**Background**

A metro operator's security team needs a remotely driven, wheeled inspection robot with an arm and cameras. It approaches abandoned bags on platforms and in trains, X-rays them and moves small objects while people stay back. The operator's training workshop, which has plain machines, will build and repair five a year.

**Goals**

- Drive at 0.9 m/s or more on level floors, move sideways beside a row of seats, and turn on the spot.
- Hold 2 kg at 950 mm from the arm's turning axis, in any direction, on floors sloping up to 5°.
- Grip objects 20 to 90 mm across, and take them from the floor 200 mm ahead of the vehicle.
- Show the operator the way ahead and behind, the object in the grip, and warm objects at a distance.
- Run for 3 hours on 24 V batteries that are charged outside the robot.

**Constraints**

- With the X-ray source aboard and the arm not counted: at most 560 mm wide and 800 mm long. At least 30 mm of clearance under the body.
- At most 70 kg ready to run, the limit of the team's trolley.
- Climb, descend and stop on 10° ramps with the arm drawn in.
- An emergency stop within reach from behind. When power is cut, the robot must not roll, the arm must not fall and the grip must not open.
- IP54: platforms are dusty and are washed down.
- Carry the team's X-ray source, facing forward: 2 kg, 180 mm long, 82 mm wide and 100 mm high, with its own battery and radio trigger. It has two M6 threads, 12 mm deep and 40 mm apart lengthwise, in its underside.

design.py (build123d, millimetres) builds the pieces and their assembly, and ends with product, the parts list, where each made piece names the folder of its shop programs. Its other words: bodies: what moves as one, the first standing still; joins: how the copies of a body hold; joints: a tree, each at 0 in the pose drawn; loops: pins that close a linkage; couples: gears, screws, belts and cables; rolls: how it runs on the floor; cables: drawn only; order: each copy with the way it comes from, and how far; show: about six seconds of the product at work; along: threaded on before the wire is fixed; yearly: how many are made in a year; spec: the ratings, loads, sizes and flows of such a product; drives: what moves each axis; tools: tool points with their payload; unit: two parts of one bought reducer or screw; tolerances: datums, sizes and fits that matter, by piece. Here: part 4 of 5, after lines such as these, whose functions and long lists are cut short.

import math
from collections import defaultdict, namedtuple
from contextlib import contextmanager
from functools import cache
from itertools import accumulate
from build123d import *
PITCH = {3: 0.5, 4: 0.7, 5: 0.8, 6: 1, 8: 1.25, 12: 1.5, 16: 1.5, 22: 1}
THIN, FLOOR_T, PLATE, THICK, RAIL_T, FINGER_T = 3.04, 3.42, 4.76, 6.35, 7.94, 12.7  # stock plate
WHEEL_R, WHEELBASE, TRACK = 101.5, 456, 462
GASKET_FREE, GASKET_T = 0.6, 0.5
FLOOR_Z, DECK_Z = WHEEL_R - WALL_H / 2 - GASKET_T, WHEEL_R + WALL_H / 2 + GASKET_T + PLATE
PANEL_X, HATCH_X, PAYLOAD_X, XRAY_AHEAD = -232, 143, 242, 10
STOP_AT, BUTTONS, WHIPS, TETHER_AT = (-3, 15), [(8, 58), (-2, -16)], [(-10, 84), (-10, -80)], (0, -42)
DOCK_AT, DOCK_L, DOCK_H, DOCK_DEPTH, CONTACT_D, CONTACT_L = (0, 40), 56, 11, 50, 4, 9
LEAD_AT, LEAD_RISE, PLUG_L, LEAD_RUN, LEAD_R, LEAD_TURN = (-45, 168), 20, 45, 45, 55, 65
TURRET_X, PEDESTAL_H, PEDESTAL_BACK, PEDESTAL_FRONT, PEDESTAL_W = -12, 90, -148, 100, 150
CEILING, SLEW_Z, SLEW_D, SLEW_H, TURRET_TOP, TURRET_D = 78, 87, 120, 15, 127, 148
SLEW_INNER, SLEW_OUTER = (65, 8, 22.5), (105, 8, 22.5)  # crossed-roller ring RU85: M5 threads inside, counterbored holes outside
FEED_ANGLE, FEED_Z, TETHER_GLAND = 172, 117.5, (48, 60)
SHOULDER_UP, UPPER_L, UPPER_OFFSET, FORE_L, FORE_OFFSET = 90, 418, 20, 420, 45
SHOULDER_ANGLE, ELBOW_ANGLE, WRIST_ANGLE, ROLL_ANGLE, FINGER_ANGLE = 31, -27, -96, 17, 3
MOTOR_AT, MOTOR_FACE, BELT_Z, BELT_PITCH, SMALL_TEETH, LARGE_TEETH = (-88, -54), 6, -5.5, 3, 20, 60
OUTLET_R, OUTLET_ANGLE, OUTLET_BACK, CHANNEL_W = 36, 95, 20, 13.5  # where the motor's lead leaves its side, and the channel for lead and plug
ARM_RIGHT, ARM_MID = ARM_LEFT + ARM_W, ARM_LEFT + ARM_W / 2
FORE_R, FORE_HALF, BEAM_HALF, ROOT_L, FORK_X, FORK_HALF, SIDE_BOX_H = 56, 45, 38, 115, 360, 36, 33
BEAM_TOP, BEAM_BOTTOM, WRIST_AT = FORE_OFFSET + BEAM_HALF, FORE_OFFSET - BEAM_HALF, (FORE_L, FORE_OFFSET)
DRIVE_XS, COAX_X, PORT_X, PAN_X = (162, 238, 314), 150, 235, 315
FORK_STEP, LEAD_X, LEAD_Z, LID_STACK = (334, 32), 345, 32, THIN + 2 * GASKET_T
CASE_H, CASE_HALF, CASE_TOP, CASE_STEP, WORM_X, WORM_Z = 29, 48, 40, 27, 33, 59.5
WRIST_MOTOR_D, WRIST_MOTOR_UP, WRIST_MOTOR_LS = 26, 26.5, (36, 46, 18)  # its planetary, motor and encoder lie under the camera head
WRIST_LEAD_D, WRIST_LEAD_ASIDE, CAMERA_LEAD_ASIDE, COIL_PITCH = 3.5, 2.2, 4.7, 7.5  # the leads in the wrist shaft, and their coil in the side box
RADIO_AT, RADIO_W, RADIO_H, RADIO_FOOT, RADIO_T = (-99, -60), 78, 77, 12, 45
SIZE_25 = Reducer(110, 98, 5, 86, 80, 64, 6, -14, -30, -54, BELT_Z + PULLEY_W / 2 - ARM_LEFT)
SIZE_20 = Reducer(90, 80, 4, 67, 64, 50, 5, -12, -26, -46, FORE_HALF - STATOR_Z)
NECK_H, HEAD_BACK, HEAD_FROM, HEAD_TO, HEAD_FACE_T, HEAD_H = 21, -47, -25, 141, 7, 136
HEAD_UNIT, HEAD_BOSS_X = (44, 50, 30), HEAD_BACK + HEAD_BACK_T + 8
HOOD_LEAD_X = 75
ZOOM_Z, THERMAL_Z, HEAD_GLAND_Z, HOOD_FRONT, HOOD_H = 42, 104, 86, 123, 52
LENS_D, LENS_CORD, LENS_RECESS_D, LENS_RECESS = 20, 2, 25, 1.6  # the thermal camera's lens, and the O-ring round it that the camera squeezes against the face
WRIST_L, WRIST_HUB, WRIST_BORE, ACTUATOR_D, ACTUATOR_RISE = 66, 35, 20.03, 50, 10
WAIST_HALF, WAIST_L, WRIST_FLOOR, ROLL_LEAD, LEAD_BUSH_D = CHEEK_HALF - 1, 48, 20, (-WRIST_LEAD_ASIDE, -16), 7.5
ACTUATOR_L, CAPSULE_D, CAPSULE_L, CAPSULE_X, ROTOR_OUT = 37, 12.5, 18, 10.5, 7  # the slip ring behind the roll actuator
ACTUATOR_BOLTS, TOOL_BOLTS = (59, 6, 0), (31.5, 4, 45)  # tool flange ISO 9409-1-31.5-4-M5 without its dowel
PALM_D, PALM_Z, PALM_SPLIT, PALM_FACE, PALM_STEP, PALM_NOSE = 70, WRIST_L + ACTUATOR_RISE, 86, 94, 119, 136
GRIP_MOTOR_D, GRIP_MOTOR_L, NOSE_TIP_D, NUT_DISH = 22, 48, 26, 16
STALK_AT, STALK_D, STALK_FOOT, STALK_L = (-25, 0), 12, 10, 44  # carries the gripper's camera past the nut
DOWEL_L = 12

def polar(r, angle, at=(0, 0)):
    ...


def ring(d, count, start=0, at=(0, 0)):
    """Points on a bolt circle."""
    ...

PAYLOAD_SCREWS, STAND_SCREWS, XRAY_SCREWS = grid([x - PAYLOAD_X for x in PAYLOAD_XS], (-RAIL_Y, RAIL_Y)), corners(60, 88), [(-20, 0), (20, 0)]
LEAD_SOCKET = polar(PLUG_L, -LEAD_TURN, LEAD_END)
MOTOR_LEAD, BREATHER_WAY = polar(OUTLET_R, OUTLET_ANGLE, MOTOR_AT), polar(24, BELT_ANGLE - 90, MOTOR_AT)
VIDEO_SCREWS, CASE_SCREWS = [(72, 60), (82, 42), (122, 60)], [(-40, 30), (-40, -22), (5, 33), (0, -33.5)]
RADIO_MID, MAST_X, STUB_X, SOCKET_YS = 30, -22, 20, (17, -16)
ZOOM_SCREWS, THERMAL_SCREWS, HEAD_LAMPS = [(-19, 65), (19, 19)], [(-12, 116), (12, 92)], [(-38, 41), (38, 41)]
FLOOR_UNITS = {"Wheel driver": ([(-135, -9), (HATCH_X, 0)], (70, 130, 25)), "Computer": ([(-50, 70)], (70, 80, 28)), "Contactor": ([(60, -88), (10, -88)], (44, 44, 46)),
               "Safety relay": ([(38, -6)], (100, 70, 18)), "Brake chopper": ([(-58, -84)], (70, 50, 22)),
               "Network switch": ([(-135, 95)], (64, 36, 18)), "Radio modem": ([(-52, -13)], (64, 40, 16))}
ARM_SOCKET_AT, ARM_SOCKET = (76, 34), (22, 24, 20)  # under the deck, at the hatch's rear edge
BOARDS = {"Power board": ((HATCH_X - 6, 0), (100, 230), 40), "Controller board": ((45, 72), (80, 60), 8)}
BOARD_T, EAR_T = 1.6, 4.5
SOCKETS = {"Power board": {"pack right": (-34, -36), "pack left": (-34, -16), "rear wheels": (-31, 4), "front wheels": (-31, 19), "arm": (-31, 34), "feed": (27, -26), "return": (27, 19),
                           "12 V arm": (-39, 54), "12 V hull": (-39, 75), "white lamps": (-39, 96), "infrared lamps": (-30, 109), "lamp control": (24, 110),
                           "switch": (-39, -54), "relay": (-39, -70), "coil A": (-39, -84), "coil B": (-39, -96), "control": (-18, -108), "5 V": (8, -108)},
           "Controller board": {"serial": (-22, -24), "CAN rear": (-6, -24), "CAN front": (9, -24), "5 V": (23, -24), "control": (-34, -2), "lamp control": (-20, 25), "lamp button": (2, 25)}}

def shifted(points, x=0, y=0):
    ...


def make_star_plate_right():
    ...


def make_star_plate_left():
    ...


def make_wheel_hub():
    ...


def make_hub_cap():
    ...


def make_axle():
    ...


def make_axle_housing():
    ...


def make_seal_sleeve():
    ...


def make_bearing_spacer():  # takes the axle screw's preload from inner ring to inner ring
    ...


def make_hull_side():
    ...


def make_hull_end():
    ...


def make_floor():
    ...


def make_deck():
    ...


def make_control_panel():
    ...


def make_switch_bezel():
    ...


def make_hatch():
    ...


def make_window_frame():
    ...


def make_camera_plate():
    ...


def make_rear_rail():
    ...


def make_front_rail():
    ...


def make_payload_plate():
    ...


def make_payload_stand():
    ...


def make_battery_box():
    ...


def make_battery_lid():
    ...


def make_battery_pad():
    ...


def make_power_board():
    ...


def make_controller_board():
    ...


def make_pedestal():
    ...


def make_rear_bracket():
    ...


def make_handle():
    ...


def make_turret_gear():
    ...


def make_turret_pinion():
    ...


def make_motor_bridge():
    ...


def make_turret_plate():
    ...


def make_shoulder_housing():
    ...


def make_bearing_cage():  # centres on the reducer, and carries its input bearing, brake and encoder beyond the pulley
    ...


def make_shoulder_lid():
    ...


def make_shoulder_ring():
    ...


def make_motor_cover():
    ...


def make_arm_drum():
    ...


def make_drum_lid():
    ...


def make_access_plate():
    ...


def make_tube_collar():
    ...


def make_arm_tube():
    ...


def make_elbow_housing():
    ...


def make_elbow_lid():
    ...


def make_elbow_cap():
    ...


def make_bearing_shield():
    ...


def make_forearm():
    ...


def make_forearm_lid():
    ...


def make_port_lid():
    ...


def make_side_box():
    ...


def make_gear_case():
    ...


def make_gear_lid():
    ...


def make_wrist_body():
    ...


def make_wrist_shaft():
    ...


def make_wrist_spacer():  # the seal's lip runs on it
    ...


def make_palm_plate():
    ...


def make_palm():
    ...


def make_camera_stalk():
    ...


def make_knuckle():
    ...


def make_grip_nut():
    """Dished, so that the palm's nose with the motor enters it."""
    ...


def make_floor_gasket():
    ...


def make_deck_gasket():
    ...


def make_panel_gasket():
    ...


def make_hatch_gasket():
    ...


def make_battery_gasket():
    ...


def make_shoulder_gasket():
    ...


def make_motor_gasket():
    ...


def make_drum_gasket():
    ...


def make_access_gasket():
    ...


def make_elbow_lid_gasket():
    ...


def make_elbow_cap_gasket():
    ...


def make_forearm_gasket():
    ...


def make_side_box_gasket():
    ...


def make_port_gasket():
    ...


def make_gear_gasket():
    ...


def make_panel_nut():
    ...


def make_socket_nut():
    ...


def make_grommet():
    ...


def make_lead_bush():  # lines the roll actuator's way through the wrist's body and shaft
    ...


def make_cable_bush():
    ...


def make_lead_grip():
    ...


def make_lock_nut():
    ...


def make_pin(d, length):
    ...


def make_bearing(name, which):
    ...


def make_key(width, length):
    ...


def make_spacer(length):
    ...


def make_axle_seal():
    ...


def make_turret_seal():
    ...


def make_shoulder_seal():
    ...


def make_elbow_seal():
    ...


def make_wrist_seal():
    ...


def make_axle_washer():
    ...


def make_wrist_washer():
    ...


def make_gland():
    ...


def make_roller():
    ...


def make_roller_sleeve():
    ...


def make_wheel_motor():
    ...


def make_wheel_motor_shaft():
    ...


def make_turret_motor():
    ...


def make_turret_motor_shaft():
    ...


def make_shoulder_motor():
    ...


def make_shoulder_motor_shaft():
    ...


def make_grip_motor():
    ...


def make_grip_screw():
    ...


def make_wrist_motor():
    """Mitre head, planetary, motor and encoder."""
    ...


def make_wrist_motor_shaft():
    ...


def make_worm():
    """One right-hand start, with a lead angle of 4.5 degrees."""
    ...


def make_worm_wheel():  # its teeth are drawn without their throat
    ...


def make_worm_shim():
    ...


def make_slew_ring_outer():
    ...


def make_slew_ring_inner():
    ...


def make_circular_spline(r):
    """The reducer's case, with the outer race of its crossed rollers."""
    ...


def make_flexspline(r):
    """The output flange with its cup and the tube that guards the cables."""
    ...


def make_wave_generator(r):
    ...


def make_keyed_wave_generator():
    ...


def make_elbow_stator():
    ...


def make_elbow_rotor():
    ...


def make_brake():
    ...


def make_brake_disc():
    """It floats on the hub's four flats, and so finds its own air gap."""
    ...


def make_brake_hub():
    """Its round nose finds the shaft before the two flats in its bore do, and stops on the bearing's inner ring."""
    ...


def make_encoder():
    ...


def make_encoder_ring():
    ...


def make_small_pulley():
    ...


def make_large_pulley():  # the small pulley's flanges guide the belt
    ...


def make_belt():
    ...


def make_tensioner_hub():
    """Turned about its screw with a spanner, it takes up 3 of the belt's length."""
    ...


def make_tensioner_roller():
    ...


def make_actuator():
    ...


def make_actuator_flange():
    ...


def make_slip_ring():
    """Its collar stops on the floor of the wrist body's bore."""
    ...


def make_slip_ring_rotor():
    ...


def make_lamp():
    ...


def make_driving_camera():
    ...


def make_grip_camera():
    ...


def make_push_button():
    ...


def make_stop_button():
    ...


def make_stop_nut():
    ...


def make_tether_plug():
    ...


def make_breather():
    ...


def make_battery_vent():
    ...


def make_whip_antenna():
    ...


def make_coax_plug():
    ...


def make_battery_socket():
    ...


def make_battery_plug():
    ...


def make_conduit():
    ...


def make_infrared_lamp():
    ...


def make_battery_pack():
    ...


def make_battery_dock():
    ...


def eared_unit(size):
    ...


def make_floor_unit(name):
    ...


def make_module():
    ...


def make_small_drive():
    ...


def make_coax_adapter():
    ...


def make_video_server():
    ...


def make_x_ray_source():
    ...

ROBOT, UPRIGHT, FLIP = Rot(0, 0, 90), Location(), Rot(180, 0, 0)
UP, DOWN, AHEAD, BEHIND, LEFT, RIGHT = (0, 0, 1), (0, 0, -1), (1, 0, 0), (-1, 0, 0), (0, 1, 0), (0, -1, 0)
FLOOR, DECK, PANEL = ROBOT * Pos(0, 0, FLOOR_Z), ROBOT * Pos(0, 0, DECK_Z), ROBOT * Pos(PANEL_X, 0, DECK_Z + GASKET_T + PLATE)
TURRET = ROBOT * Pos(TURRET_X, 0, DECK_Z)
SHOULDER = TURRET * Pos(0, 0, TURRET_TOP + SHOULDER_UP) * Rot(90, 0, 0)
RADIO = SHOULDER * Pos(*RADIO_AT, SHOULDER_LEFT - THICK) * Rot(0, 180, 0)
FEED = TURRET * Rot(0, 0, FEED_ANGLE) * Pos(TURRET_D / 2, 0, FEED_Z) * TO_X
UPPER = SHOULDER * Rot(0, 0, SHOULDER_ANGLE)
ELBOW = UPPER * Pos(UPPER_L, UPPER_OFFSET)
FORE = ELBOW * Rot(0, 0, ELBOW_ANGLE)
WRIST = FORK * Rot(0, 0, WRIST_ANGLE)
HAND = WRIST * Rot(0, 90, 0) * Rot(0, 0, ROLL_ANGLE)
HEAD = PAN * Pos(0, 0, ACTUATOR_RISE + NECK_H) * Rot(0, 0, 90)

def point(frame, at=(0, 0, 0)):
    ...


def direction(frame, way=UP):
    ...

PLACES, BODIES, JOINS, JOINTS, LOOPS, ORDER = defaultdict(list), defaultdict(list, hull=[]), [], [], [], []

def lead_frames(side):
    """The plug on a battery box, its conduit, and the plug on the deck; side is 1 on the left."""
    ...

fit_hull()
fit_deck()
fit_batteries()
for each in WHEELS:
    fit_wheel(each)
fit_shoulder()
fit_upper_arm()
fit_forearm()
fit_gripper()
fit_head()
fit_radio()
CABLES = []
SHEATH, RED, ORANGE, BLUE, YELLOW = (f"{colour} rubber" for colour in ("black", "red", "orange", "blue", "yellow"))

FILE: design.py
# The radius of a loom's bends, and its strands: diameter, finish, and place across and above its line
Loom = namedtuple("Loom", "radius strands")
PACK_PAIR, BRANCH_PAIR = (Loom(3.5 * d, [(d, RED, d / 2, 0), (d, SHEATH, -d / 2, 0)]) for d in (3.6, 3))
DRIVE_STRANDS, ETHERNET = Loom(15, [(3, RED, 1.5, 1.7), (3, SHEATH, -1.5, 1.7), (4, ORANGE, 2, -1.8), (2, YELLOW, 0, 3.7)]), Loom(15, [(4, BLUE, -2, -1.8)])
TRUNK = Loom(15, DRIVE_STRANDS.strands + ETHERNET.strands)
TURRET_BRANCH = Loom(13, [(3, RED, 1.5, 1.3), (3, SHEATH, -1.5, 1.3), (3, ORANGE, 0, -1.3), (2, YELLOW, 2.5, -1.1)])
ELBOW_LEADS = Loom(7, [*[(1.6, RED, 1.7 * k, 0) for k in range(3)], (2.2, SHEATH, -2, 0)])
RADIO_LEAD_D, WRAP_D, WRAP_PITCH = 3.5, 2, 9


def cable(d, *legs, finish=SHEATH):
    """A lead that hangs free. Each leg: a body, its frame, and then points and headings in turn."""
    CABLES.append({"d": d, "finish": finish, "through": [[body, point(frame, at), direction(frame, way)] for body, frame, *run in legs for at, way in zip(run[::2], run[1::2])]})


def course(radius, across, legs):
    """Stations (body, point, heading, across) along straight runs between corners, joined by round bends. Each leg: a body, its frame, and corners."""
    bodies, spots = zip(*[(body, Vector(point(frame, at))) for body, frame, *run in legs for at in run])
    ways, across = [(b - a).normalized() for a, b in zip(spots, spots[1:])], Vector(direction(legs[0][1], across))
    stations = [(bodies[0], spots[0], ways[0], across)]
    for body, corner, before, after in zip(bodies[1:], spots[1:], ways, ways[1:]):
        angle, pivot = before.get_angle(after), Axis((0, 0, 0), before.cross(after))
        inward = pivot.direction.cross(before) * radius
        centre, count = corner - before * radius * math.tan(math.radians(angle / 2)) + inward, math.ceil(angle / 50)
        for turn in (angle * k / count for k in range(count + 1)):
            stations.append((body, centre - inward.rotate(pivot, turn), before.rotate(pivot, turn), across.rotate(pivot, turn)))
        across = stations[-1][3]
    return stations + [(bodies[-1], spots[-1], ways[-1], across)]


def loom(kind, across, *legs):
    stations = course(kind.radius, across, legs)
    for d, finish, u, v in kind.strands:
        cable(d, *[(body, UPRIGHT, at + side * u + way.cross(side) * v, way) for body, at, way, side in stations], finish=finish)


def lead(d, *legs, finish=SHEATH):
    """A single lead, bent at three diameters."""
    loom(Loom(3 * d, [(d, finish, 0, 0)]), UP, *legs)


def in_hull(*run):
    return "hull", ROBOT, *run


def spiral_wrap(d, across, *legs):
    """The guard that is wound round a lead of this diameter."""
    stations = course(3 * d, across, legs)
    line = Wire([Edge.make_line(a[1], b[1]) for a, b in zip(stations, stations[1:])])
    count, side, r, run = round(3 * line.length / WRAP_PITCH), stations[0][3], (d + WRAP_D) / 2, []
    for k in range(count + 1):
        way = line.tangent_at(k / count)
        side = (side - way * side.dot(way)).normalized().rotate(Axis((0, 0, 0), way), 120)
        run += [line.position_at(k / count) + side * r, way.cross(side) * 2 * math.pi * r + way * WRAP_PITCH]
    cable(WRAP_D, (legs[0][0], UPRIGHT, *run))


def coiled_lead(d, side, aside, start, *run):
    """From (x, z) in the wrist body, out of the shaft's left end, and clockwise round the axis in a loose coil, which it leaves below for the corners of run."""
    frame, bend, (x, z) = WRIST * Rot(0, 0, side), 3 * WRIST_LEAD_D, start
    level, centre = -FORE_HALF - 1 - bend, (bend, WRIST_LEAD_ASIDE - bend)
    swing, first = aside - centre[1], math.degrees(math.atan2(*centre[::-1]))
    sweep, count = 360 + (first + side + WRIST_ANGLE + 90) % 360, 14
    inner = course(bend, UP, [("wrist", WRIST, (x, polar(aside, side)[0], z)), ("wrist", frame, (0, aside, z), (0, aside, level), (bend, aside, level))])
    legs = [(body, UPRIGHT, at, way) for (body, at, way, _), after in zip(inner, inner[1:]) if (after[1] - at).length > 0.1 or after is inner[-1]]
    legs += [("wrist", frame, (*polar(swing, a, centre), level), polar(1, a - 90)) for a in (45, 0)]
    for k in range(count + 1):
        angle, depth = first - sweep * k / count, level - COIL_PITCH * sweep / 360 * k / count
        legs.append(("wrist" if k <= count / 2 else "forearm", frame, (*polar(math.hypot(*centre) + swing, angle), depth), polar(1, angle - 90)))
    cable(d, *legs, *[(body, UPRIGHT, at, way) for body, at, way, _ in course(bend, UP, [legs[-1][:3], ("forearm", FORE, *run)])[1:]])


def drop(x, y, z, unit_name):
    """Corners from the height z down onto a unit on the floor."""
    return (x, y, z), (x, y, FLOOR_Z + FLOOR_UNITS[unit_name][1][2])


def up_from(x, y, z, unit_name):
    return drop(x, y, z, unit_name)[::-1]

def into(name, z, board="Power board"):
    centre, _, height = BOARDS[board]
    (x, y), = shifted([SOCKETS[board][name]], *centre)
    return (x, y, z), (x, y, FLOOR_Z + height + BOARD_T)


def out_of(name, z, board="Power board"):
    return into(name, z, board)[::-1]


def wire_supply():
    for side, name, way in ((-1, "pack right", ()), (1, "pack left", ((94, 62, 128), (86, 10, 128)))):
        _, conduit, deck = lead_frames(side)
        x, y, z = LEAD_AT[0], side * LEAD_AT[1], WHEEL_R + DOCK_AT[1] - 3.5
        loom(PACK_PAIR._replace(radius=11), LEFT, in_hull((x, y, DECK_Z - 8), (x, y, z), (-DOCK_L / 2, y, z)))
        cable(9, ("hull", conduit, (1, 0, 0), AHEAD, (LEAD_RUN, 0, 0), AHEAD), ("hull", deck, (PLUG_L + 1, 0, LEAD_RISE), BEHIND), finish=RED)
        loom(PACK_PAIR, AHEAD, in_hull(*[(LEAD_SOCKET[0], side * LEAD_SOCKET[1], z) for z in (DECK_Z - 9, 128)], *way, *into(name, 128)))
    lead(5.5, in_hull(*out_of("feed", 119), *drop(72, -78, 119, "Contactor")), finish=RED)
    lead(5.5, in_hull(*up_from(50, -88, 114, "Contactor"), *drop(0, -88, 114, "Contactor")), finish=RED)
    lead(5.5, in_hull(*up_from(20, -76, 115, "Contactor"), (90, -6, 115), (144, -6, 115), *into("return", 115)), finish=RED)
    loom(BRANCH_PAIR, LEFT, in_hull(*out_of("rear wheels", 138), (20, -36, 138), *drop(-112, -60, 124, "Wheel driver")))
    loom(BRANCH_PAIR, LEFT, in_hull(*out_of("front wheels", 130), (210, 7, 130), (210, 7, 62), (178, 7, 62)))
    loom(BRANCH_PAIR, LEFT, in_hull(*up_from(-112, -70, 92, "Wheel driver"), *drop(-80, -70, 92, "Brake chopper")))
    loom(BRANCH_PAIR, LEFT, in_hull(*out_of("arm", 139), (87, 34, 139)))
    lead(3.5, in_hull(*out_of("12 V arm", 144), (87, 42, 144)), finish=RED)
    lead(3.5, in_hull(*out_of("12 V hull", 112), *drop(-24, 75, 112, "Computer")), finish=RED)  # it goes on to the modem and the switch
    lead(3.5, in_hull(*up_from(-56, 36, 92, "Computer"), *drop(-56, 2, 92, "Radio modem")), finish=RED)
    lead(3.5, in_hull((-85, 104, 60), (-103, 104, 60)), finish=RED)
    lead(2.5, in_hull(*out_of("5 V", 108), (88, -62, 104), *into("5 V", 96, "Controller board")), finish=RED)
    for (x, y), d, lane in ((BUTTONS[0], 4, ((-60, 36, 130), (10, -46, 130), *into("switch", 130))),
                            (BUTTONS[1], 2.5, ((-170, -16, 139), (-130, 22, 121), (-40, 62, 121), *into("lamp button", 121, "Controller board")))):
        lead(d, in_hull((PANEL_X + x + 6, y, 144), (-200, y, 144), *lane))


def wire_stop():
    lead(4, in_hull((PANEL_X + STOP_AT[0] + 11, STOP_AT[1], 138), (-200, STOP_AT[1], 138), (-170, 8, 124), (-110, -32, 112), (-60, -32, 112), *drop(-4, -32, 108, "Safety relay")))
    lead(4, in_hull(*out_of("relay", 109), *drop(84, -34, 109, "Safety relay")))
    for name, x, coil, z in (("coil A", 42, (76, -96), 108), ("coil B", -9, (28, -108), 112)):
        lead(2.5, in_hull(*up_from(x, -38, 105, "Safety relay"), *drop(x, -70, 105, "Contactor")), finish=YELLOW)
        lead(2.5, in_hull(*out_of(name, z), *drop(*coil, z, "Contactor")))
    lead(2.5, in_hull(*up_from(44, -100, 106, "Contactor"), *drop(20, -100, 106, "Contactor")))  # the mirror contacts, in series
    lead(2.5, in_hull(*up_from(50, -70, 105, "Contactor"), *drop(50, -36, 105, "Safety relay")))
    lead(2, in_hull((88, -10, 60), (108, -10, 60)), finish=YELLOW)  # the stop line: front driver, rear driver, arm socket
    lead(2, in_hull(*up_from(-6, 25, 82, "Safety relay"), *drop(-106, 25, 82, "Wheel driver")), finish=YELLOW)
    lead(2, in_hull(*up_from(72, 26, 133.5, "Safety relay")), finish=YELLOW)
    lead(4, in_hull(*out_of("control", 124), (30, -107, 124), (4, -50, 122), *into("control", 88, "Controller board")))


def wire_hull():
    lead(4, in_hull((-85, 90, 60), (-103, 90, 60)), finish=BLUE)
    lead(4, in_hull(*up_from(-110, 82, 88, "Network switch"), *drop(-76, 0, 88, "Radio modem")), finish=BLUE)
    lead(4, in_hull(*up_from(-110, 106, 136, "Network switch"), (70, 106, 136), (70, 46, 138)), finish=BLUE)
    lead(3, in_hull(*out_of("serial", 99, "Controller board"), *drop(-24, 40, 99, "Computer")))
    lead(3, in_hull(*out_of("CAN rear", 104, "Controller board"), *drop(-112, 46, 104, "Wheel driver")), finish=ORANGE)
    lead(3, in_hull(*out_of("CAN front", 80, "Controller board"), (80, 58, 80), (94, 58, 64), (108, 58, 64)), finish=ORANGE)
    lead(3, in_hull((108, 36, 64), (78, 36, 64), (78, 36, 133.5)), finish=ORANGE)
    loom(TURRET_BRANCH, LEFT, in_hull((65, 42, 145), (50, 42, 145), (44, 84, 146), (14, 84, 146)))
    lead(6, in_hull((-87, 21, 110), (-87, 84, 110), (-45, 84, 146), (-14, 84, 146)))
    for side in (-1, 1):
        lead(8, in_hull((210, side * 24, 84), (192, side * 24, 64), (178, side * 24, 64)))
        lead(8, in_hull((-210, side * 24, 84), (-192, side * 24, 64), (-170, side * 24, 64)))
        for end in (-1, 1):
            lead(3, in_hull(*[(end * x, side * y, 130.5) for x, y in ((290, 27), (280, 27), (280, 3), (290, 3))]))
    lead(3, in_hull((-290, 0, 130.5), (-270, 0, 130.5), (-255, 0, 116), (-160, 0, 116), (-125, 92, 128), (60, 112, 128), *into("white lamps", 118)))
    lead(3, in_hull((290, 0, 130.5), (268, 0, 130.5), (255, 30, 140), (200, 100, 140), (150, 104, 114), *[(x + 3, y, z) for x, y, z in into("white lamps", 114)]))
    for end, lane in ((-1, (60, 119, 140)), (1, (180, 116, 140))):
        lead(2.5, in_hull(*[(end * x, y, 95.5) for x, y in ((301, -87), (274, -87), (274, 85.5), (301, 85.5))]))
        lead(2.5, in_hull((end * 301, 88.5, 95.5), (end * 274, 88.5, 95.5), (end * 274, 104, 140), (end * 205, 104, 140), lane, *[(x + 1.3 * end, y, z) for x, y, z in into("infrared lamps", 122)]))
    lead(2.5, in_hull(*out_of("lamp control", 108), (100, 118, 108), *into("lamp control", 102, "Controller board")))
    lead(3, in_hull((-286, 0, 91.5), (-150, 0, 91.5), *drop(-76, 54, 96, "Computer")))
    lead(3, in_hull((286, 0, 91.5), (240, 0, 91.5), (212, -4, 84), (192, 9, 80), (120, 50, 80), (90, 92, 80), *drop(-24, 92, 96, "Computer")))
    for (x, y), d, lane, end in ((WHIPS[0], 3, (-100, 46, 138), drop(-40, -5, 138, "Radio modem")), (WHIPS[1], 3, (-100, -44, 142), drop(-40, -24, 142, "Radio modem")),
                                 (TETHER_AT, 4, (-170, -42, 147), drop(-160, 95, 147, "Network switch"))):
        lead(d, in_hull((PANEL_X + x, y, DECK_Z + PLATE - 9.5), (PANEL_X + x, y, 138), lane, *end))
    # The outside length to the pedestal's gland is drawn with its sleeve
    cable(7, ("hull", PANEL, (*TETHER_AT, 42), UP, (-6, -6, 76), LEFT, (0, 30, 66), (1, 2, -1)), ("hull", TURRET, (PEDESTAL_BACK - 22, *TETHER_GLAND), AHEAD))
    lead(4, ("hull", TURRET, (PEDESTAL_BACK - 22, *TETHER_GLAND), (-110, *TETHER_GLAND), (-110, 48, 24), (-36, 50, 24)), in_hull(*drop(-48, 52, 100, "Computer")))


def wire_arm():
    # In the shoulder the trunk parts: its Ethernet loops through the switch, and the rest through the drive
    for strands, inlet, outlet in ((DRIVE_STRANDS, ((0, -36, -48), (-31, -34, -48)), (-32, -18, -48.5)), (ETHERNET, ((0, -20, -48), (20, -20, -48)), (20, 0, -48.5))):
        loom(strands, RIGHT, in_hull((65, 30, 141), (40, 30, 141), (TURRET_X, 0, 141)), ("turret", SHOULDER, (0, -72, 0), (0, -72, -36), *inlet))
        loom(strands, UP, ("upper arm", ELBOW, (-24, 45.6, 98), (-44, 45.6, 98), (-80, 14, 98)), ("upper arm", UPPER, (60, 24, ARM_MID), (0, 0, ARM_MID)),
             ("turret", SHOULDER, (0, 0, -48.5), outlet))
    lead(2, ("turret", SHOULDER, (-31, -26, -52.5), (20, -12, -52.5)), finish=RED)  # 12 V for the switch and the transmitter
    loom(TRUNK, AHEAD, ("upper arm", ELBOW, (3, 44.6, 112), (3, 44.6, 118), (3, 36.8, 127), (3, 36.8, 158)),
         ("forearm", FORE, (0, 0, 158), (0, 0, 0), (150, 34, -4), (154, 34, -60), (154, 66, -60)))
    lead(6, ("turret", SHOULDER, (*MOTOR_LEAD, MOTOR_FACE + OUTLET_BACK), (*MOTOR_LEAD, -46.5), (-63, -26, -46.5)))
    for z, x in ((-25, -46), (-33, -41)):  # brake and encoder
        lead(2.5, ("turret", SHOULDER, (-27.5, -14.5, z), (x, -22, z), (x, -22, -43)))
    loom(ELBOW_LEADS, AHEAD, ("upper arm", ELBOW, (-8, 31.5, 114), (-8, 31.5, 123), (-8, 46, 123), (-8, 46, 112)))
    for x, y, z in ((-12.6, 28.3, 131), (-15.2, 27, 138)):  # brake and encoder
        lead(2.5, ("upper arm", ELBOW, (x, y, z), (x, 46, 124), (x, 46, 112)))
    # The radio's lead turns back at once, without a wide loop, and so passes 6 clear of the X-ray source
    tip = RADIO_W / 2 + 38
    outside = (("turret", RADIO, (tip, SOCKET_YS[1], RADIO_MID), (tip + 3 * RADIO_LEAD_D + 0.5, SOCKET_YS[1], RADIO_MID)),
               ("turret", TURRET, (-187, 62, 126), (-135, 46, 122)), ("turret", FEED, (0, 0, 36), (0, 0, 22)))
    lead(RADIO_LEAD_D, *outside[:2], ("turret", FEED, (0, 0, 36), (0, 0, -65.5)), ("turret", SHOULDER, (-8.5, -70, -1), (-8.5, -70, -32), (-8.5, -44, -30), (38, -20, -30), (38, -20, -43)))
    spiral_wrap(RADIO_LEAD_D, UP, *outside)
    for x in (MAST_X, STUB_X):
        cable(1.5, ("turret", RADIO, (x, RADIO_H / 2 - 8, RADIO_MID), RIGHT, (x * 0.9, 21, RADIO_T + GASKET_T - 8), UP))
    for y in SOCKET_YS:
        cable(1.5, ("turret", RADIO, (RADIO_W / 2 - 8, y, RADIO_MID), BEHIND, (21, y * 0.9, RADIO_T + GASKET_T - 8), UP))


def wire_forearm():
    for a, b in zip(DRIVE_XS, DRIVE_XS[1:]):
        loom(DRIVE_STRANDS, UP, ("forearm", FORE, (a + 20, 70, -60), (b - 20, 70, -60)))
    for y, z, finish in ((46, 25, ORANGE), (41, 31, BLUE)):  # the trunk's 12 V and Ethernet end at the video server, and loop on to the coax adapter
        lead(4, ("forearm", FORE, (130, y, z), (211 - y, y, z), (211 - y, y, -60), (211 - y, 66, -60)), finish=finish)
        lead(4, ("forearm", FORE, (130, 31, z), (137, 31, z), (145, 21, z), (152, 21, z)), finish=finish)
    lead(3, ("forearm", FORE, (158, 26, 10), (158, 44, 10), (COAX_X, 64, 0), (COAX_X, BEAM_TOP - 6, 0)))
    lead(3.5, ("forearm", FORE, (PAN_X - 16, 46, 0), (PAN_X - 16, 32, 0), (246, 32, -60), (246, 66, -60)))
    motor_y, flank = FORE_OFFSET + CASE_STEP + WRIST_MOTOR_UP, WORM_Z - WRIST_MOTOR_D / 2
    lead(3, ("forearm", FORE, (LEAD_X, motor_y, flank), (LEAD_X, motor_y, LEAD_Z), (LEAD_X, 42, LEAD_Z), (290, 42, LEAD_Z), (220, 50, 10), (178, 48, -60), (178, 66, -60)))
    coiled_lead(WRIST_LEAD_D, 0, WRIST_LEAD_ASIDE, (CAPSULE_X, 0), (392, 21, -71), (352, 70, -68), (334, 70, -68))
    coiled_lead(1, 0, CAMERA_LEAD_ASIDE, (CAPSULE_X, 0), (380, 18.6, -71), (320, 30, -59), (300, 24, -36), (200, 34, 36), (130, 36, 36))
    coiled_lead(WRIST_LEAD_D, 180, WRIST_LEAD_ASIDE, (WRIST_L - ACTUATOR_L, ROLL_LEAD[1]), (392, 21, -67), (352, 70, -60), (334, 70, -60))
    rotor = CAPSULE_X + CAPSULE_L + ROTOR_OUT
    lead(3, ("hand", HAND, (0, 0, rotor), (0, 0, PALM_NOSE - 3 - GRIP_MOTOR_L)))
    lead(1, ("hand", HAND, (-2.5, 0, rotor), (-2.5, 0, 82.5), (*STALK_AT, 82.5), (*STALK_AT, PALM_FACE + STALK_L - 8)))
    cable(5, ("forearm", FORE, (COAX_X, BEAM_TOP + 26, 0), LEFT, (168, 136, -24), (3, 3, -5), (202, 166, -88), (2, 2, 0), (216, 180, -36), (1, 2, 5)),
          ("head", HEAD, (HEAD_BACK - 22, 0, HEAD_GLAND_Z), AHEAD, (-36, 0, HEAD_GLAND_Z), AHEAD, (-14, 0, ZOOM_Z + HEAD_UNIT[0] / 2), DOWN))
    front, hood_z = HEAD_BOSS_X + HEAD_UNIT[2], HEAD_H + GASKET_T + THIN + 30
    lead(4, ("head", HEAD, (front, 0, ZOOM_Z), (HEAD_TO - 90, 0, ZOOM_Z)))
    lead(3, ("head", HEAD, (front, 8, 56), (20, 8, 56), (50, 8, THERMAL_Z), (HEAD_TO - 40, 8, THERMAL_Z)))
    lead(3, ("head", HEAD, (front, 0, 56), (20, 0, 56), (HOOD_LEAD_X, 0, 110), (HOOD_LEAD_X, 0, hood_z), (HOOD_FRONT - 28, 0, hood_z)))
    for y, z in HEAD_LAMPS:
        lead(3, ("head", HEAD, (front, y / 2, z), (12, y / 2, z), (36, y, z), (HEAD_TO - 9, y, z)))


wire_supply()
wire_stop()
wire_hull()
wire_arm()
wire_forearm()


# ---------------------------------------------------------------- parts list
BLACK, BRIGHT, DARK = "#232325 anodised", "aluminium", "black plastic"
ALUMINIUM = "aluminium 6061-T6"
MADE = [
    (ALUMINIUM, BLACK, """Floor, Deck, Hull side, Hull end, Control panel, Hatch, Window frame, Camera plate, Rear rail, Front rail, Payload plate, Payload stand, Battery box,
        Battery lid, Axle housing, Wheel hub, Hub cap, Pedestal, Rear bracket, Handle, Motor bridge, Turret plate, Shoulder housing, Shoulder lid, Shoulder ring, Motor cover,
        Radio box, Radio lid, Arm drum, Drum lid, Access plate, Tube collar, Arm tube, Elbow housing, Elbow lid, Elbow cap, Forearm, Forearm lid, Port lid, Side box, Gear case, Gear lid,
        Wrist body, Finger, Head neck, Head body, Head back, Head face, Head top, Head hood"""),
    (ALUMINIUM, BRIGHT, "Bearing shield, Bearing cage, Switch bezel, Palm plate, Palm, Camera stalk, Knuckle"),
    ("stainless steel 304", "stainless steel", "Finger link, Seal sleeve, Bearing spacer, Wrist spacer"),
    ("steel C45", "blackened steel", "Axle, Wrist shaft, Turret pinion, Crank"),
    ("aluminium 5052-H32", BRIGHT, "Star plate right, Star plate left"),
    ("aluminium 7075-T6", "#55534c hard anodised", "Turret gear"),
    ("brass C360", "nickel", "Grip nut"),
    ("rubber NBR", "black rubber", """Finger pad, Floor gasket, Deck gasket, Panel gasket, Hatch gasket, Battery gasket, Shoulder gasket, Motor gasket, Radio gasket, Drum gasket,
        Access gasket, Elbow lid gasket, Elbow cap gasket, Forearm gasket, Side box gasket, Port gasket, Gear gasket, Head end gasket, Head top gasket"""),
    ("foam", "black foam", "Battery pad"),
    ("FR4", "green", "Power board, Controller board"),
]


def male(m, length, top=0):
    return [{"male": True, "d": m, "pitch": PITCH[m], "from": [0, 0, top], "to": [0, 0, top - length]}]


def female(m, points, z0, z1):
    return [{"male": False, "d": m, "pitch": PITCH[m], "from": [*p, z0], "to": [*p, z1]} for p in points]


def bought(name, grams, finish="steel", material="steel", threads=()):
    return {"bought": name, "grams": grams, "finish": finish, "material": material, **({"threads": threads} if threads else {})}


ROLLER = "mecanum roller for a 203 mm wheel, polyurethane 88 Shore A, with two ball bearings on a sleeve"
WHEEL_MOTOR = "brushless gear motor 24 V 150 W, planetary 30:1, with encoder and power-off brake of 0.2 N m on the motor, 6 N m at the output"
TURRET_MOTOR = "brushless gear motor 24 V 60 W, planetary 150:1, with multi-turn absolute encoder and power-off brake"
SHOULDER_MOTOR = "flat brushless motor 24 V 150 W, 0.38 N m, with Hall sensors and encoder"
ELBOW_MOTOR = "frameless brushless motor 70 x 18, 24 V 80 W, 0.5 N m, with three Hall sensors"
WRIST_MOTOR = "right-angle brushless gear motor 26 x 128, sealed, 24 V 25 W, 0.026 N m at 9000 rpm, two-stage planetary 30:1 and mitre head, with multi-turn absolute encoder"
GRIP_MOTOR = "flat brushless gear motor 22 x 48, 24 V 6 W, two-stage planetary 36:1, with Hall sensors, thrust bearings and M6 x 1 lead screw"
ACTUATOR = "hollow-shaft servo actuator 24 V 20 W, 300:1, sealed, with thin-section bearings and absolute encoder"
SLEW_RING, WORM_SET = "crossed-roller bearing RU85, 55 x 120 x 15", "worm and wheel, module 1.25, 40:1, 33 centres, hardened and ground steel on bronze"
TENSIONER, WORM_BEARING = "eccentric belt tensioner, roller 22 x 11 on needle bearings", "angular-contact ball bearing 7900, 10 x 22 x 6, 25 degrees"
BRAKE, ENCODER = "spring-applied brake 24 V 6 W, 0.8 N m", "absolute ring encoder, 19 bit, 5 V"
INPUT_BEARING, SLIP_RING = "deep-groove ball bearing 6805, 25 x 37 x 7", "capsule slip ring 12.5 x 18, twelve circuits of 1.5 A, with a rubber drive sleeve"
BOUGHT = {
    "Roller": bought(ROLLER, 50, "#504f4c rubber", "polyurethane"),
    "Roller sleeve": bought(ROLLER, 12),
    "Wheel motor": bought(WHEEL_MOTOR, 980, DARK),
    "Wheel motor shaft": bought(WHEEL_MOTOR, 36),
    "Turret motor": bought(TURRET_MOTOR, 720, DARK, threads=female(4, ring(35, 4, 45), 0, -8)),
    "Turret motor shaft": bought(TURRET_MOTOR, 40),
    "Slew ring outer": bought(SLEW_RING, 590),
    "Slew ring inner": bought(SLEW_RING, 390, threads=female(5, ring(*SLEW_INNER), 0, SLEW_H)),
    "Shoulder motor": bought(SHOULDER_MOTOR, 350, DARK, threads=female(3, ring(32, 4, 45), 0, -8)),
    "Shoulder motor shaft": bought(SHOULDER_MOTOR, 15),
    "Small pulley": bought("timing pulley HTD 3M, 20 teeth, D-bore 8", 8, BRIGHT, "aluminium"),
    "Large pulley": bought("timing pulley HTD 3M, 60 teeth, bore 28 with keyway", 60, BRIGHT, "aluminium"),
    "Belt": bought("timing belt HTD 333-3M-9", 7, "black rubber", "rubber"),
    "Tensioner hub": bought(TENSIONER, 20),
    "Tensioner roller": bought(TENSIONER, 17),
    "Elbow stator": bought(ELBOW_MOTOR, 220, "copper"),
    "Elbow rotor": bought(ELBOW_MOTOR, 95),
    "Brake": bought(BRAKE, 140),
    "Brake disc": bought(BRAKE, 12),
    "Brake hub": bought("drive hub of the spring-applied brake, bore 24 with two flats, 31 across its outer flats", 26),
    "Bearing 6805 outer": bought(INPUT_BEARING, 14),
    "Bearing 6805 inner": bought(INPUT_BEARING, 8),
    "Encoder": bought(ENCODER, 20, "green plastic", "plastic"),
    "Encoder ring": bought(ENCODER, 12),
    "Wrist motor": bought(WRIST_MOTOR, 330, BLACK),
    "Wrist motor shaft": bought(WRIST_MOTOR, 7),
    "Worm": bought(WORM_SET, 52),
    "Bearing 7900 outer": bought(WORM_BEARING, 6),
    "Bearing 7900 inner": bought(WORM_BEARING, 3),
    "Worm shim": bought("laminated shim ring 18 x 22 x 1.5, peelable", 1, "stainless steel"),
    "Worm wheel": bought(WORM_SET, 190, "bronze", "bronze"),
    "Actuator": bought(ACTUATOR, 260, BLACK, "aluminium"),
    "Actuator flange": bought(ACTUATOR, 70, threads=female(5, ring(*TOOL_BOLTS), ACTUATOR_RISE, 0)),
    "Grip motor": bought(GRIP_MOTOR, 70, threads=female(3, ring(17, 2, 90), 0, -8)),
    "Grip screw": bought(GRIP_MOTOR, 10, threads=male(6, 27, 30)),
    "Axle seal": bought("shaft seal 25 x 42 x 7, NBR", 11, "black rubber", "rubber NBR"),
    "Turret seal": bought("shaft seal 120 x 130 x 7, NBR", 20, "black rubber", "rubber NBR"),
    "Shoulder seal": bought("shaft seal 80 x 92 x 4.5, NBR", 11, "black rubber", "rubber NBR"),
    "Elbow seal": bought("shaft seal 64 x 92 x 4.5, NBR", 20, "black rubber", "rubber NBR"),
    "Wrist seal": bought("shaft seal 24 x 32 x 4, NBR", 3, "black rubber", "rubber NBR"),
    "Lens seal": {"bought": f"ORING {LENS_D}x{LENS_CORD}", "finish": "black rubber", "material": "rubber NBR"},
    "Slip ring": bought(SLIP_RING, 6, DARK, "plastic"),
    "Slip ring rotor": bought(SLIP_RING, 2, DARK, "plastic"),
    "Lead grip": bought("slit sealing insert for a 13 mm hole and three cables", 1, "black rubber", "rubber NBR"),
    "Axle key": bought("parallel key DIN 6885 A 6 x 6 x 40", 11),
    "Wrist key": bought("parallel key DIN 6885 A 5 x 5 x 12", 2),
    "Pulley key": bought("parallel key DIN 6885 A 3 x 3 x 10", 0.7),
    "Axle washer": bought("hardened shaft-end washer 8.4 x 25 x 4", 13),
    "Wrist washer": bought("fender washer 5.3 x 20 x 1.5", 3),
    "Board spacer": bought("hexagon spacer M3 x 8, male and female", 2, "brass", "brass", male(3, 4) + female(3, [(0, 0)], 8, 1)),
    "Board post": bought("hexagon spacer M3 x 40, male and female", 8, "brass", "brass", male(3, 4) + female(3, [(0, 0)], 40, 33)),
    "Gland": {"bought": "GLAND M12", "finish": "chrome"},
    "Panel nut": bought("panel lock nut M12 x 1.5", 2, "chrome", "brass", female(12, [(0, 0)], 0, 3)),
    "Socket nut": bought("panel lock nut M16 x 1.5", 3, "chrome", "brass", female(16, [(0, 0)], 0, 3)),
    "Grommet": bought("cable grommet for a 3 mm cable", 1, "black rubber", "rubber NBR"),
    "Lead bush": bought("sleeved cable grommet for a 7.5 mm hole, 14 long", 1, "black rubber", "rubber NBR"),
    "Cable bush": bought("nylon cable bush for a 13 mm hole", 1, DARK, "PA6"),
    "Lock nut": {"bought": "ISO7040 M5", "finish": "stainless steel"},
    "Tube pin": {"bought": "ISO2338 6x12"},
    "Dowel": {"bought": "ISO2338 4x12"},
    "Wrist pin": {"bought": "ISO2338 6x35"},
    "Link pin": {"bought": "ISO2338 4x20"},
    "Nut pin": {"bought": "ISO2338 3x20"},
    "Battery pack": bought("lithium-ion battery pack 24 V 12 Ah with protection board, thermistor, recessed handle and blind-mate socket", 1600, "blue plastic", "plastic"),
    "Battery dock": bought("blind-mate battery connector, 2 floating poles, 40 A", 35, DARK, "plastic"),
    "Battery plug": bought("angle power plug with cable gland, 2 poles, 30 A, keyed", 33, DARK, "plastic"),
    "Arm socket": bought("keyed socket with its plug for the arm's trunk, 24 V 20 A, 12 V, CAN, Ethernet", 25, DARK, "plastic"),
    "Battery socket": bought("sealed panel socket M16, 2 poles, 30 A, keyed", 12, DARK, "plastic", male(16, 9)),
    "Conduit": bought("corrugated conduit, nylon, size 17", 15, DARK, "PA6"),
    "Wheel driver": bought("two-channel brushless motor driver 24 V 2 x 20 A, CAN, with two safe-torque-off inputs that also feed and switch its brake outputs", 260, BRIGHT, "aluminium"),
    "Computer": bought("fanless embedded computer 12 V 15 W with video inputs", 220, BRIGHT, "aluminium"),
    "Contactor": bought("safety contactor 50 A DC with mirror contact, coil 24 V 3 W", 130, DARK, "plastic"),
    "Safety relay": bought("two-channel safety relay 24 V 2 W, with four outputs, monitored reset and feedback loop", 120, "yellow plastic", "plastic"),
    "Brake chopper": bought("shunt regulator for 24 V drives, set to 31 V, with its resistor", 140, BRIGHT, "aluminium"),
    "Network switch": bought("Ethernet switch, five ports, 12 V 2 W", 50, DARK, "plastic"),
    "Arm network switch": bought("embedded Ethernet switch, three ports, 12 V 1 W, with 12 V passed on at one port", 15, "green plastic", "FR4"),
    "Radio modem": bought("radio modem with two antenna ports, 12 V 8 W", 80, BRIGHT, "aluminium"),
    "Servo drive": bought("servo drive module 24 V 20 A, CAN, with two safe-torque-off inputs that also feed and switch its brake output", 25, "green plastic", "FR4"),
    "Small drive": bought("two-channel servo drive module 24 V 2 x 4 A, CAN, with two safe-torque-off inputs", 22, "green plastic", "FR4", female(3, [(0, -8), (0, 8)], 0, -8)),
    "Video server": bought("video encoder, four channels, 12 V 4 W", 70, BRIGHT, "aluminium", female(4, VIDEO_SCREWS, 0, -8)),
    "Coax adapter": bought("Ethernet-over-coax adapter 12 V 1 W, with a power injector for 2 A", 25, BRIGHT, "aluminium", female(3, [(0, -8), (0, 8)], 0, -8)),
    "Head server": bought("two-channel video encoder 12 V 3 W, Ethernet and power over coax, with 12 V outlets, two serial ports and a lamp switch", 70, BRIGHT, "aluminium"),
    "Video transmitter": bought("video transmitter with an Ethernet input, 12 V 6 W", 40, BRIGHT, "aluminium"),
    "Stop button": bought("emergency stop button 22 mm, two break contacts, 24 V 3 A", 40, "#d8343a plastic", "plastic", male(22, 14)),
    "Stop nut": bought("panel nut M22 x 1", 3, DARK, "plastic", female(22, [(0, 0)], 0, 5)),
    "Push button": bought("latching push switch M12, sealed, 24 V 5 A", 15, "stainless steel", threads=male(12, 12)),
    "Tether plug": bought("circular plug with its panel socket M12, keyed", 25, DARK, "plastic", male(12, 10)),
    "Lamp": bought("LED lamp M12, 12 V 2 W, sealed", 14, "chrome", "aluminium", male(12, 16)),
    "Infrared lamp": bought("infrared LED lamp 12 V 2 W behind a black filter", 14, "#101012 plastic", "plastic"),
    "Driving camera": bought("bullet camera M12, 12 V 1 W, sealed", 12, DARK, "aluminium", male(12, 20)),
    "Grip camera": bought("bullet camera M8 with a 100 degree lens, 12 V 1 W, sealed", 6, DARK, "aluminium", male(8, 8)),
    "Zoom camera": bought("zoom camera block 30x, 12 V 5 W", 260, DARK, "plastic", female(3, ZOOM_SCREWS, 0, -8)),
    "Thermal camera": bought("thermal camera core with lens, 12 V 1 W", 60, DARK, "aluminium", female(3, THERMAL_SCREWS, 0, -8)),
    "Rangefinder": bought("laser rangefinder M16, 12 V 1 W", 20, DARK, "aluminium", male(16, 28)),
    "Head window": bought("glass window 42 x 2", 7, "clear", "glass"),
    "Coax plug": bought("coaxial angle plug with its bulkhead socket, gold plated", 25, "brass", "brass", male(8, 6)),
    "Radio socket": bought("circular panel socket with a square flange, keyed", 18, "#6b6f62 paint", "aluminium"),
    "Radio plug": bought("circular plug with its square-flanged panel socket, keyed", 35, "#3c3e44 paint", "aluminium"),
    "Breather": bought("breather vent M8", 8, "stainless steel", threads=male(8, 6)),
    "Battery vent": bought("pressure relief vent M16", 6, DARK, "plastic", male(16, 8)),
    "Mast antenna": bought("glass-fibre antenna, 370 mm", 90, DARK, "plastic", male(12, 8)),
    "Whip antenna": bought("gooseneck antenna, 200 mm", 55, DARK, "plastic", male(12, 10)),
    "Stub antenna": bought("stub antenna, 36 mm", 8, DARK, "plastic", male(8, 8)),
    "X ray source": bought("portable pulsed X-ray source 150 kV with its own battery and radio trigger", 2000, DARK, "plastic", female(6, shifted(XRAY_SCREWS, -XRAY_AHEAD), 0, 12)),
}
for each, size, name, grams in (("Shoulder", SIZE_25, 25, (760, 480, 200)), ("Elbow", SIZE_20, 20, (450, 290, 160))):
    name = f"strain wave reducer size {name}, 160:1, hollow shaft, with crossed-roller output bearing and a ball bearing on its input shaft"
    BOUGHT[f"{each} circular spline"] = bought(name, grams[0])
    BOUGHT[f"{each} flexspline"] = bought(name, grams[1], threads=female(size.out_m, ring(size.out_pcd, 8), 0, -12))
    BOUGHT[f"{each} wave generator"] = bought(name, grams[2])
# The screws of both reducers and of the knuckles are class 12.9, tightened to 1.7 N m (M3), 3.8 (M4), 7.5 (M5) and 12 (M6)
HIGH_TENSILE = ("M3x12", "M4x20", "M5x12", "M5x25", "M6x16")
for each in PLACES:
    kind, *_, size = each.split() * 2
    if kind == "Cap" and size in HIGH_TENSILE:
        BOUGHT[each] = {"bought": f"ISO4762 {size} 12.9", "finish": "zinc flake steel"}
    elif each.startswith(("Cap screw", "Button screw")):
        BOUGHT[each] = {"bought": f"{'ISO4762' if kind == 'Cap' else 'ISO7380'} {size}", "finish": "stainless steel"}
    elif kind == "Bearing" and size in ("inner", "outer") and each not in BOUGHT:
        BOUGHT[each] = {"bought": "BEARING " + each.split()[1]}
PIECES = {name.strip(): {"folder": name.strip().lower().replace(" ", "_"), "material": material, "finish": finish} for material, finish, names in MADE for name in names.split(",")} | BOUGHT

if __name__ == "__main__":
    assembly = Compound(children=[
        *[place * make_floor() for place in PLACES["Floor"]],  # Floor
        *[place * make_module() for place in PLACES["Servo drive"]],  # Servo drive
        *[place * make_module() for place in PLACES["Arm network switch"]],  # Arm network switch
        *[place * make_floor_unit("Wheel driver") for place in PLACES["Wheel driver"]],  # Wheel driver
        *[place * make_floor_unit("Computer") for place in PLACES["Computer"]],  # Computer
        *[place * make_floor_unit("Contactor") for place in PLACES["Contactor"]],  # Contactor
        *[place * make_floor_unit("Network switch") for place in PLACES["Network switch"]],  # Network switch
        *[place * make_floor_unit("Radio modem") for place in PLACES["Radio modem"]],  # Radio modem
        *[place * make_floor_unit("Safety relay") for place in PLACES["Safety relay"]],  # Safety relay
        *[place * make_floor_unit("Brake chopper") for place in PLACES["Brake chopper"]],  # Brake chopper
        *[place * eared_unit(ARM_SOCKET) for place in PLACES["Arm socket"]],  # Arm socket
        *[place * make_spacer(BOARDS["Controller board"][2]) for place in PLACES["Board spacer"]],  # Board spacer
        *[place * make_spacer(BOARDS["Power board"][2]) for place in PLACES["Board post"]],  # Board post
        *[place * make_power_board() for place in PLACES["Power board"]],  # Power board
        *[place * make_controller_board() for place in PLACES["Controller board"]],  # Controller board
        *[place * make_floor_gasket() for place in PLACES["Floor gasket"]],  # Floor gasket
        *[place * make_hull_end() for place in PLACES["Hull end"]],  # Hull end
        *[place * make_lamp() for place in PLACES["Lamp"]],  # Lamp
        *[place * make_driving_camera() for place in PLACES["Driving camera"]],  # Driving camera
        *[place * make_infrared_lamp() for place in PLACES["Infrared lamp"]],  # Infrared lamp
        *[place * make_window_frame() for place in PLACES["Window frame"]],  # Window frame
        *[place * make_camera_plate() for place in PLACES["Camera plate"]],  # Camera plate
        *[place * make_hull_side() for place in PLACES["Hull side"]],  # Hull side
        *[place * make_battery_box() for place in PLACES["Battery box"]],  # Battery box
        *[place * make_battery_dock() for place in PLACES["Battery dock"]],  # Battery dock
        *[place * make_battery_vent() for place in PLACES["Battery vent"]],  # Battery vent
        *[place * make_axle_housing() for place in PLACES["Axle housing"]],  # Axle housing
        *[place * make_bearing("6004", "outer") for place in PLACES["Bearing 6004 outer"]],  # Bearing 6004 outer
        *[place * make_bearing("6004", "inner") for place in PLACES["Bearing 6004 inner"]],  # Bearing 6004 inner
        *[place * make_bearing_spacer() for place in PLACES["Bearing spacer"]],  # Bearing spacer
        *[place * make_axle() for place in PLACES["Axle"]],  # Axle
        *[place * make_axle_seal() for place in PLACES["Axle seal"]],  # Axle seal
        *[place * make_wheel_motor() for place in PLACES["Wheel motor"]],  # Wheel motor
        *[place * make_wheel_motor_shaft() for place in PLACES["Wheel motor shaft"]],  # Wheel motor shaft
        *[place * make_seal_sleeve() for place in PLACES["Seal sleeve"]],  # Seal sleeve
        *[place * make_key(6, 40) for place in PLACES["Axle key"]],  # Axle key
        *[place * make_deck_gasket() for place in PLACES["Deck gasket"]],  # Deck gasket
        *[place * make_deck() for place in PLACES["Deck"]],  # Deck
        *[place * make_rear_rail() for place in PLACES["Rear rail"]],  # Rear rail

        *[place * make_front_rail() for place in PLACES["Front rail"]],  # Front rail
        *[place * make_panel_gasket() for place in PLACES["Panel gasket"]],  # Panel gasket
        *[place * make_control_panel() for place in PLACES["Control panel"]],  # Control panel
        *[place * make_switch_bezel() for place in PLACES["Switch bezel"]],  # Switch bezel
        *[place * make_stop_button() for place in PLACES["Stop button"]],  # Stop button
        *[place * make_stop_nut() for place in PLACES["Stop nut"]],  # Stop nut
        *[place * make_push_button() for place in PLACES["Push button"]],  # Push button
        *[place * make_tether_plug() for place in PLACES["Tether plug"]],  # Tether plug
        *[place * make_whip_antenna() for place in PLACES["Whip antenna"]],  # Whip antenna
        *[place * make_panel_nut() for place in PLACES["Panel nut"]],  # Panel nut
        *[place * make_battery_socket() for place in PLACES["Battery socket"]],  # Battery socket
        *[place * make_socket_nut() for place in PLACES["Socket nut"]],  # Socket nut
        *[place * make_pedestal() for place in PLACES["Pedestal"]],  # Pedestal
        *[place * make_gland() for place in PLACES["Gland"]],  # Gland
        *[place * make_rear_bracket() for place in PLACES["Rear bracket"]],  # Rear bracket
        *[place * make_handle() for place in PLACES["Handle"]],  # Handle
        *[place * make_slew_ring_outer() for place in PLACES["Slew ring outer"]],  # Slew ring outer
        *[place * make_slew_ring_inner() for place in PLACES["Slew ring inner"]],  # Slew ring inner
        *[place * make_shoulder_housing() for place in PLACES["Shoulder housing"]],  # Shoulder housing
        *[place * make_turret_plate() for place in PLACES["Turret plate"]],  # Turret plate
        *[place * make_turret_seal() for place in PLACES["Turret seal"]],  # Turret seal
        *[place * make_breather() for place in PLACES["Breather"]],  # Breather
        *[place * make_turret_gear() for place in PLACES["Turret gear"]],  # Turret gear
        *[place * make_motor_bridge() for place in PLACES["Motor bridge"]],  # Motor bridge
        *[place * make_pin(4, DOWEL_L) for place in PLACES["Dowel"]],  # Dowel
        *[place * make_turret_motor() for place in PLACES["Turret motor"]],  # Turret motor
        *[place * make_turret_motor_shaft() for place in PLACES["Turret motor shaft"]],  # Turret motor shaft
        *[place * make_turret_pinion() for place in PLACES["Turret pinion"]],  # Turret pinion
        *[place * make_hatch_gasket() for place in PLACES["Hatch gasket"]],  # Hatch gasket
        *[place * make_hatch() for place in PLACES["Hatch"]],  # Hatch
        *[place * make_payload_plate() for place in PLACES["Payload plate"]],  # Payload plate
        *[place * make_payload_stand() for place in PLACES["Payload stand"]],  # Payload stand
        *[place * make_x_ray_source() for place in PLACES["X ray source"]],  # X ray source
        *[place * make_battery_pack() for place in PLACES["Battery pack"]],  # Battery pack
        *[place * make_battery_gasket() for place in PLACES["Battery gasket"]],  # Battery gasket
        *[place * make_battery_lid() for place in PLACES["Battery lid"]],  # Battery lid
        *[place * make_battery_pad() for place in PLACES["Battery pad"]],  # Battery pad
        *[place * make_conduit() for place in PLACES["Conduit"]],  # Conduit
        *[place * make_battery_plug() for place in PLACES["Battery plug"]],  # Battery plug
        *[place * make_wheel_hub() for place in PLACES["Wheel hub"]],  # Wheel hub
        *[place * make_star_plate_right() for place in PLACES["Star plate right"]],  # Star plate right
        *[place * make_roller_sleeve() for place in PLACES["Roller sleeve"]],  # Roller sleeve
        *[place * make_roller() for place in PLACES["Roller"]],  # Roller
        *[place * make_lock_nut() for place in PLACES["Lock nut"]],  # Lock nut
        *[place * make_axle_washer() for place in PLACES["Axle washer"]],  # Axle washer
        *[place * make_hub_cap() for place in PLACES["Hub cap"]],  # Hub cap
        *[place * make_star_plate_left() for place in PLACES["Star plate left"]],  # Star plate left
        *[place * make_circular_spline(SIZE_25) for place in PLACES["Shoulder circular spline"]],  # Shoulder circular spline
        *[place * make_flexspline(SIZE_25) for place in PLACES["Shoulder flexspline"]],  # Shoulder flexspline
        *[place * make_keyed_wave_generator() for place in PLACES["Shoulder wave generator"]],  # Shoulder wave generator
        *[place * make_shoulder_ring() for place in PLACES["Shoulder ring"]],  # Shoulder ring
        *[place * make_shoulder_seal() for place in PLACES["Shoulder seal"]],  # Shoulder seal
        *[place * make_shoulder_motor() for place in PLACES["Shoulder motor"]],  # Shoulder motor
        *[place * make_shoulder_motor_shaft() for place in PLACES["Shoulder motor shaft"]],  # Shoulder motor shaft
        *[place * make_motor_gasket() for place in PLACES["Motor gasket"]],  # Motor gasket
        *[place * make_motor_cover() for place in PLACES["Motor cover"]],  # Motor cover
        *[place * make_large_pulley() for place in PLACES["Large pulley"]],  # Large pulley
        *[place * make_small_pulley() for place in PLACES["Small pulley"]],  # Small pulley
        *[place * make_belt() for place in PLACES["Belt"]],  # Belt
        *[place * make_key(3, 10) for place in PLACES["Pulley key"]],  # Pulley key
        *[place * make_tensioner_hub() for place in PLACES["Tensioner hub"]],  # Tensioner hub
        *[place * make_tensioner_roller() for place in PLACES["Tensioner roller"]],  # Tensioner roller
        *[place * make_bearing_cage() for place in PLACES["Bearing cage"]],  # Bearing cage
        *[place * make_encoder_ring() for place in PLACES["Encoder ring"]],  # Encoder ring
        *[place * make_shoulder_gasket() for place in PLACES["Shoulder gasket"]],  # Shoulder gasket
        *[place * make_shoulder_lid() for place in PLACES["Shoulder lid"]],  # Shoulder lid
        *[place * make_encoder() for place in PLACES["Encoder"]],  # Encoder
        *[place * make_arm_drum() for place in PLACES["Arm drum"]],  # Arm drum
        *[place * make_drum_gasket() for place in PLACES["Drum gasket"]],  # Drum gasket
        *[place * make_drum_lid() for place in PLACES["Drum lid"]],  # Drum lid
        *[place * make_access_gasket() for place in PLACES["Access gasket"]],  # Access gasket
        *[place * make_access_plate() for place in PLACES["Access plate"]],  # Access plate
        *[place * make_arm_tube() for place in PLACES["Arm tube"]],  # Arm tube
        *[place * make_tube_collar() for place in PLACES["Tube collar"]],  # Tube collar
        *[place * make_pin(6, 12) for place in PLACES["Tube pin"]],  # Tube pin
        *[place * make_elbow_housing() for place in PLACES["Elbow housing"]],  # Elbow housing
        *[place * make_circular_spline(SIZE_20) for place in PLACES["Elbow circular spline"]],  # Elbow circular spline
        *[place * make_flexspline(SIZE_20) for place in PLACES["Elbow flexspline"]],  # Elbow flexspline
        *[place * make_wave_generator(SIZE_20) for place in PLACES["Elbow wave generator"]],  # Elbow wave generator
        *[place * make_elbow_seal() for place in PLACES["Elbow seal"]],  # Elbow seal
        *[place * make_elbow_stator() for place in PLACES["Elbow stator"]],  # Elbow stator
        *[place * make_elbow_rotor() for place in PLACES["Elbow rotor"]],  # Elbow rotor
        *[place * make_bearing_shield() for place in PLACES["Bearing shield"]],  # Bearing shield
        *[place * make_bearing("6805", "outer") for place in PLACES["Bearing 6805 outer"]],  # Bearing 6805 outer
        *[place * make_bearing("6805", "inner") for place in PLACES["Bearing 6805 inner"]],  # Bearing 6805 inner
        *[place * make_brake() for place in PLACES["Brake"]],  # Brake
        *[place * make_brake_disc() for place in PLACES["Brake disc"]],  # Brake disc
        *[place * make_brake_hub() for place in PLACES["Brake hub"]],  # Brake hub
        *[place * make_elbow_cap_gasket() for place in PLACES["Elbow cap gasket"]],  # Elbow cap gasket
        *[place * make_elbow_cap() for place in PLACES["Elbow cap"]],  # Elbow cap
        *[place * make_elbow_lid_gasket() for place in PLACES["Elbow lid gasket"]],  # Elbow lid gasket
        *[place * make_elbow_lid() for place in PLACES["Elbow lid"]],  # Elbow lid
        *[place * make_forearm() for place in PLACES["Forearm"]],  # Forearm
        *[place * make_video_server() for place in PLACES["Video server"]],  # Video server
        *[place * make_coax_adapter() for place in PLACES["Coax adapter"]],  # Coax adapter
        *[place * make_coax_plug() for place in PLACES["Coax plug"]],  # Coax plug
        *[place * make_grommet() for place in PLACES["Grommet"]],  # Grommet
        *[place * make_port_gasket() for place in PLACES["Port gasket"]],  # Port gasket
        *[place * make_port_lid() for place in PLACES["Port lid"]],  # Port lid
        *[place * make_bearing("6804", "outer") for place in PLACES["Bearing 6804 outer"]],  # Bearing 6804 outer
        *[place * make_bearing("6804", "inner") for place in PLACES["Bearing 6804 inner"]],  # Bearing 6804 inner
        *[place * make_wrist_spacer() for place in PLACES["Wrist spacer"]],  # Wrist spacer
        *[place * make_wrist_seal() for place in PLACES["Wrist seal"]],  # Wrist seal
        *[place * make_slip_ring() for place in PLACES["Slip ring"]],  # Slip ring
        *[place * make_slip_ring_rotor() for place in PLACES["Slip ring rotor"]],  # Slip ring rotor
        *[place * make_lead_grip() for place in PLACES["Lead grip"]],  # Lead grip
        *[place * make_wrist_body() for place in PLACES["Wrist body"]],  # Wrist body
        *[place * make_wrist_shaft() for place in PLACES["Wrist shaft"]],  # Wrist shaft
        *[place * make_lead_bush() for place in PLACES["Lead bush"]],  # Lead bush
        *[place * make_cable_bush() for place in PLACES["Cable bush"]],  # Cable bush
        *[place * make_pin(6, WRIST_HUB) for place in PLACES["Wrist pin"]],  # Wrist pin
        *[place * make_gear_case() for place in PLACES["Gear case"]],  # Gear case
        *[place * make_bearing("7900", "outer") for place in PLACES["Bearing 7900 outer"]],  # Bearing 7900 outer
        *[place * make_bearing("7900", "inner") for place in PLACES["Bearing 7900 inner"]],  # Bearing 7900 inner
        *[place * make_worm() for place in PLACES["Worm"]],  # Worm
        *[place * make_worm_shim() for place in PLACES["Worm shim"]],  # Worm shim
        *[place * make_wrist_motor() for place in PLACES["Wrist motor"]],  # Wrist motor
        *[place * make_wrist_motor_shaft() for place in PLACES["Wrist motor shaft"]],  # Wrist motor shaft
        *[place * make_key(5, 12) for place in PLACES["Wrist key"]],  # Wrist key
        *[place * make_worm_wheel() for place in PLACES["Worm wheel"]],  # Worm wheel
        *[place * make_wrist_washer() for place in PLACES["Wrist washer"]],  # Wrist washer
        *[place * make_gear_gasket() for place in PLACES["Gear gasket"]],  # Gear gasket
        *[place * make_gear_lid() for place in PLACES["Gear lid"]],  # Gear lid
        *[place * make_forearm_gasket() for place in PLACES["Forearm gasket"]],  # Forearm gasket
        *[place * make_forearm_lid() for place in PLACES["Forearm lid"]],  # Forearm lid
        *[place * make_side_box_gasket() for place in PLACES["Side box gasket"]],  # Side box gasket
        *[place * make_side_box() for place in PLACES["Side box"]],  # Side box
        *[place * make_small_drive() for place in PLACES["Small drive"]],  # Small drive
        *[place * make_actuator() for place in PLACES["Actuator"]],  # Actuator
        *[place * make_actuator_flange() for place in PLACES["Actuator flange"]],  # Actuator flange
        *[place * make_palm_plate() for place in PLACES["Palm plate"]],  # Palm plate
        *[place * make_palm() for place in PLACES["Palm"]],  # Palm
        *[place * make_grip_motor() for place in PLACES["Grip motor"]],  # Grip motor
        *[place * make_grip_screw() for place in PLACES["Grip screw"]],  # Grip screw
        *[place * make_camera_stalk() for place in PLACES["Camera stalk"]],  # Camera stalk
        *[place * make_grip_camera() for place in PLACES["Grip camera"]],  # Grip camera
        *[place * make_grip_nut() for place in PLACES["Grip nut"]],  # Grip nut
        *[place * make_knuckle() for place in PLACES["Knuckle"]],  # Knuckle
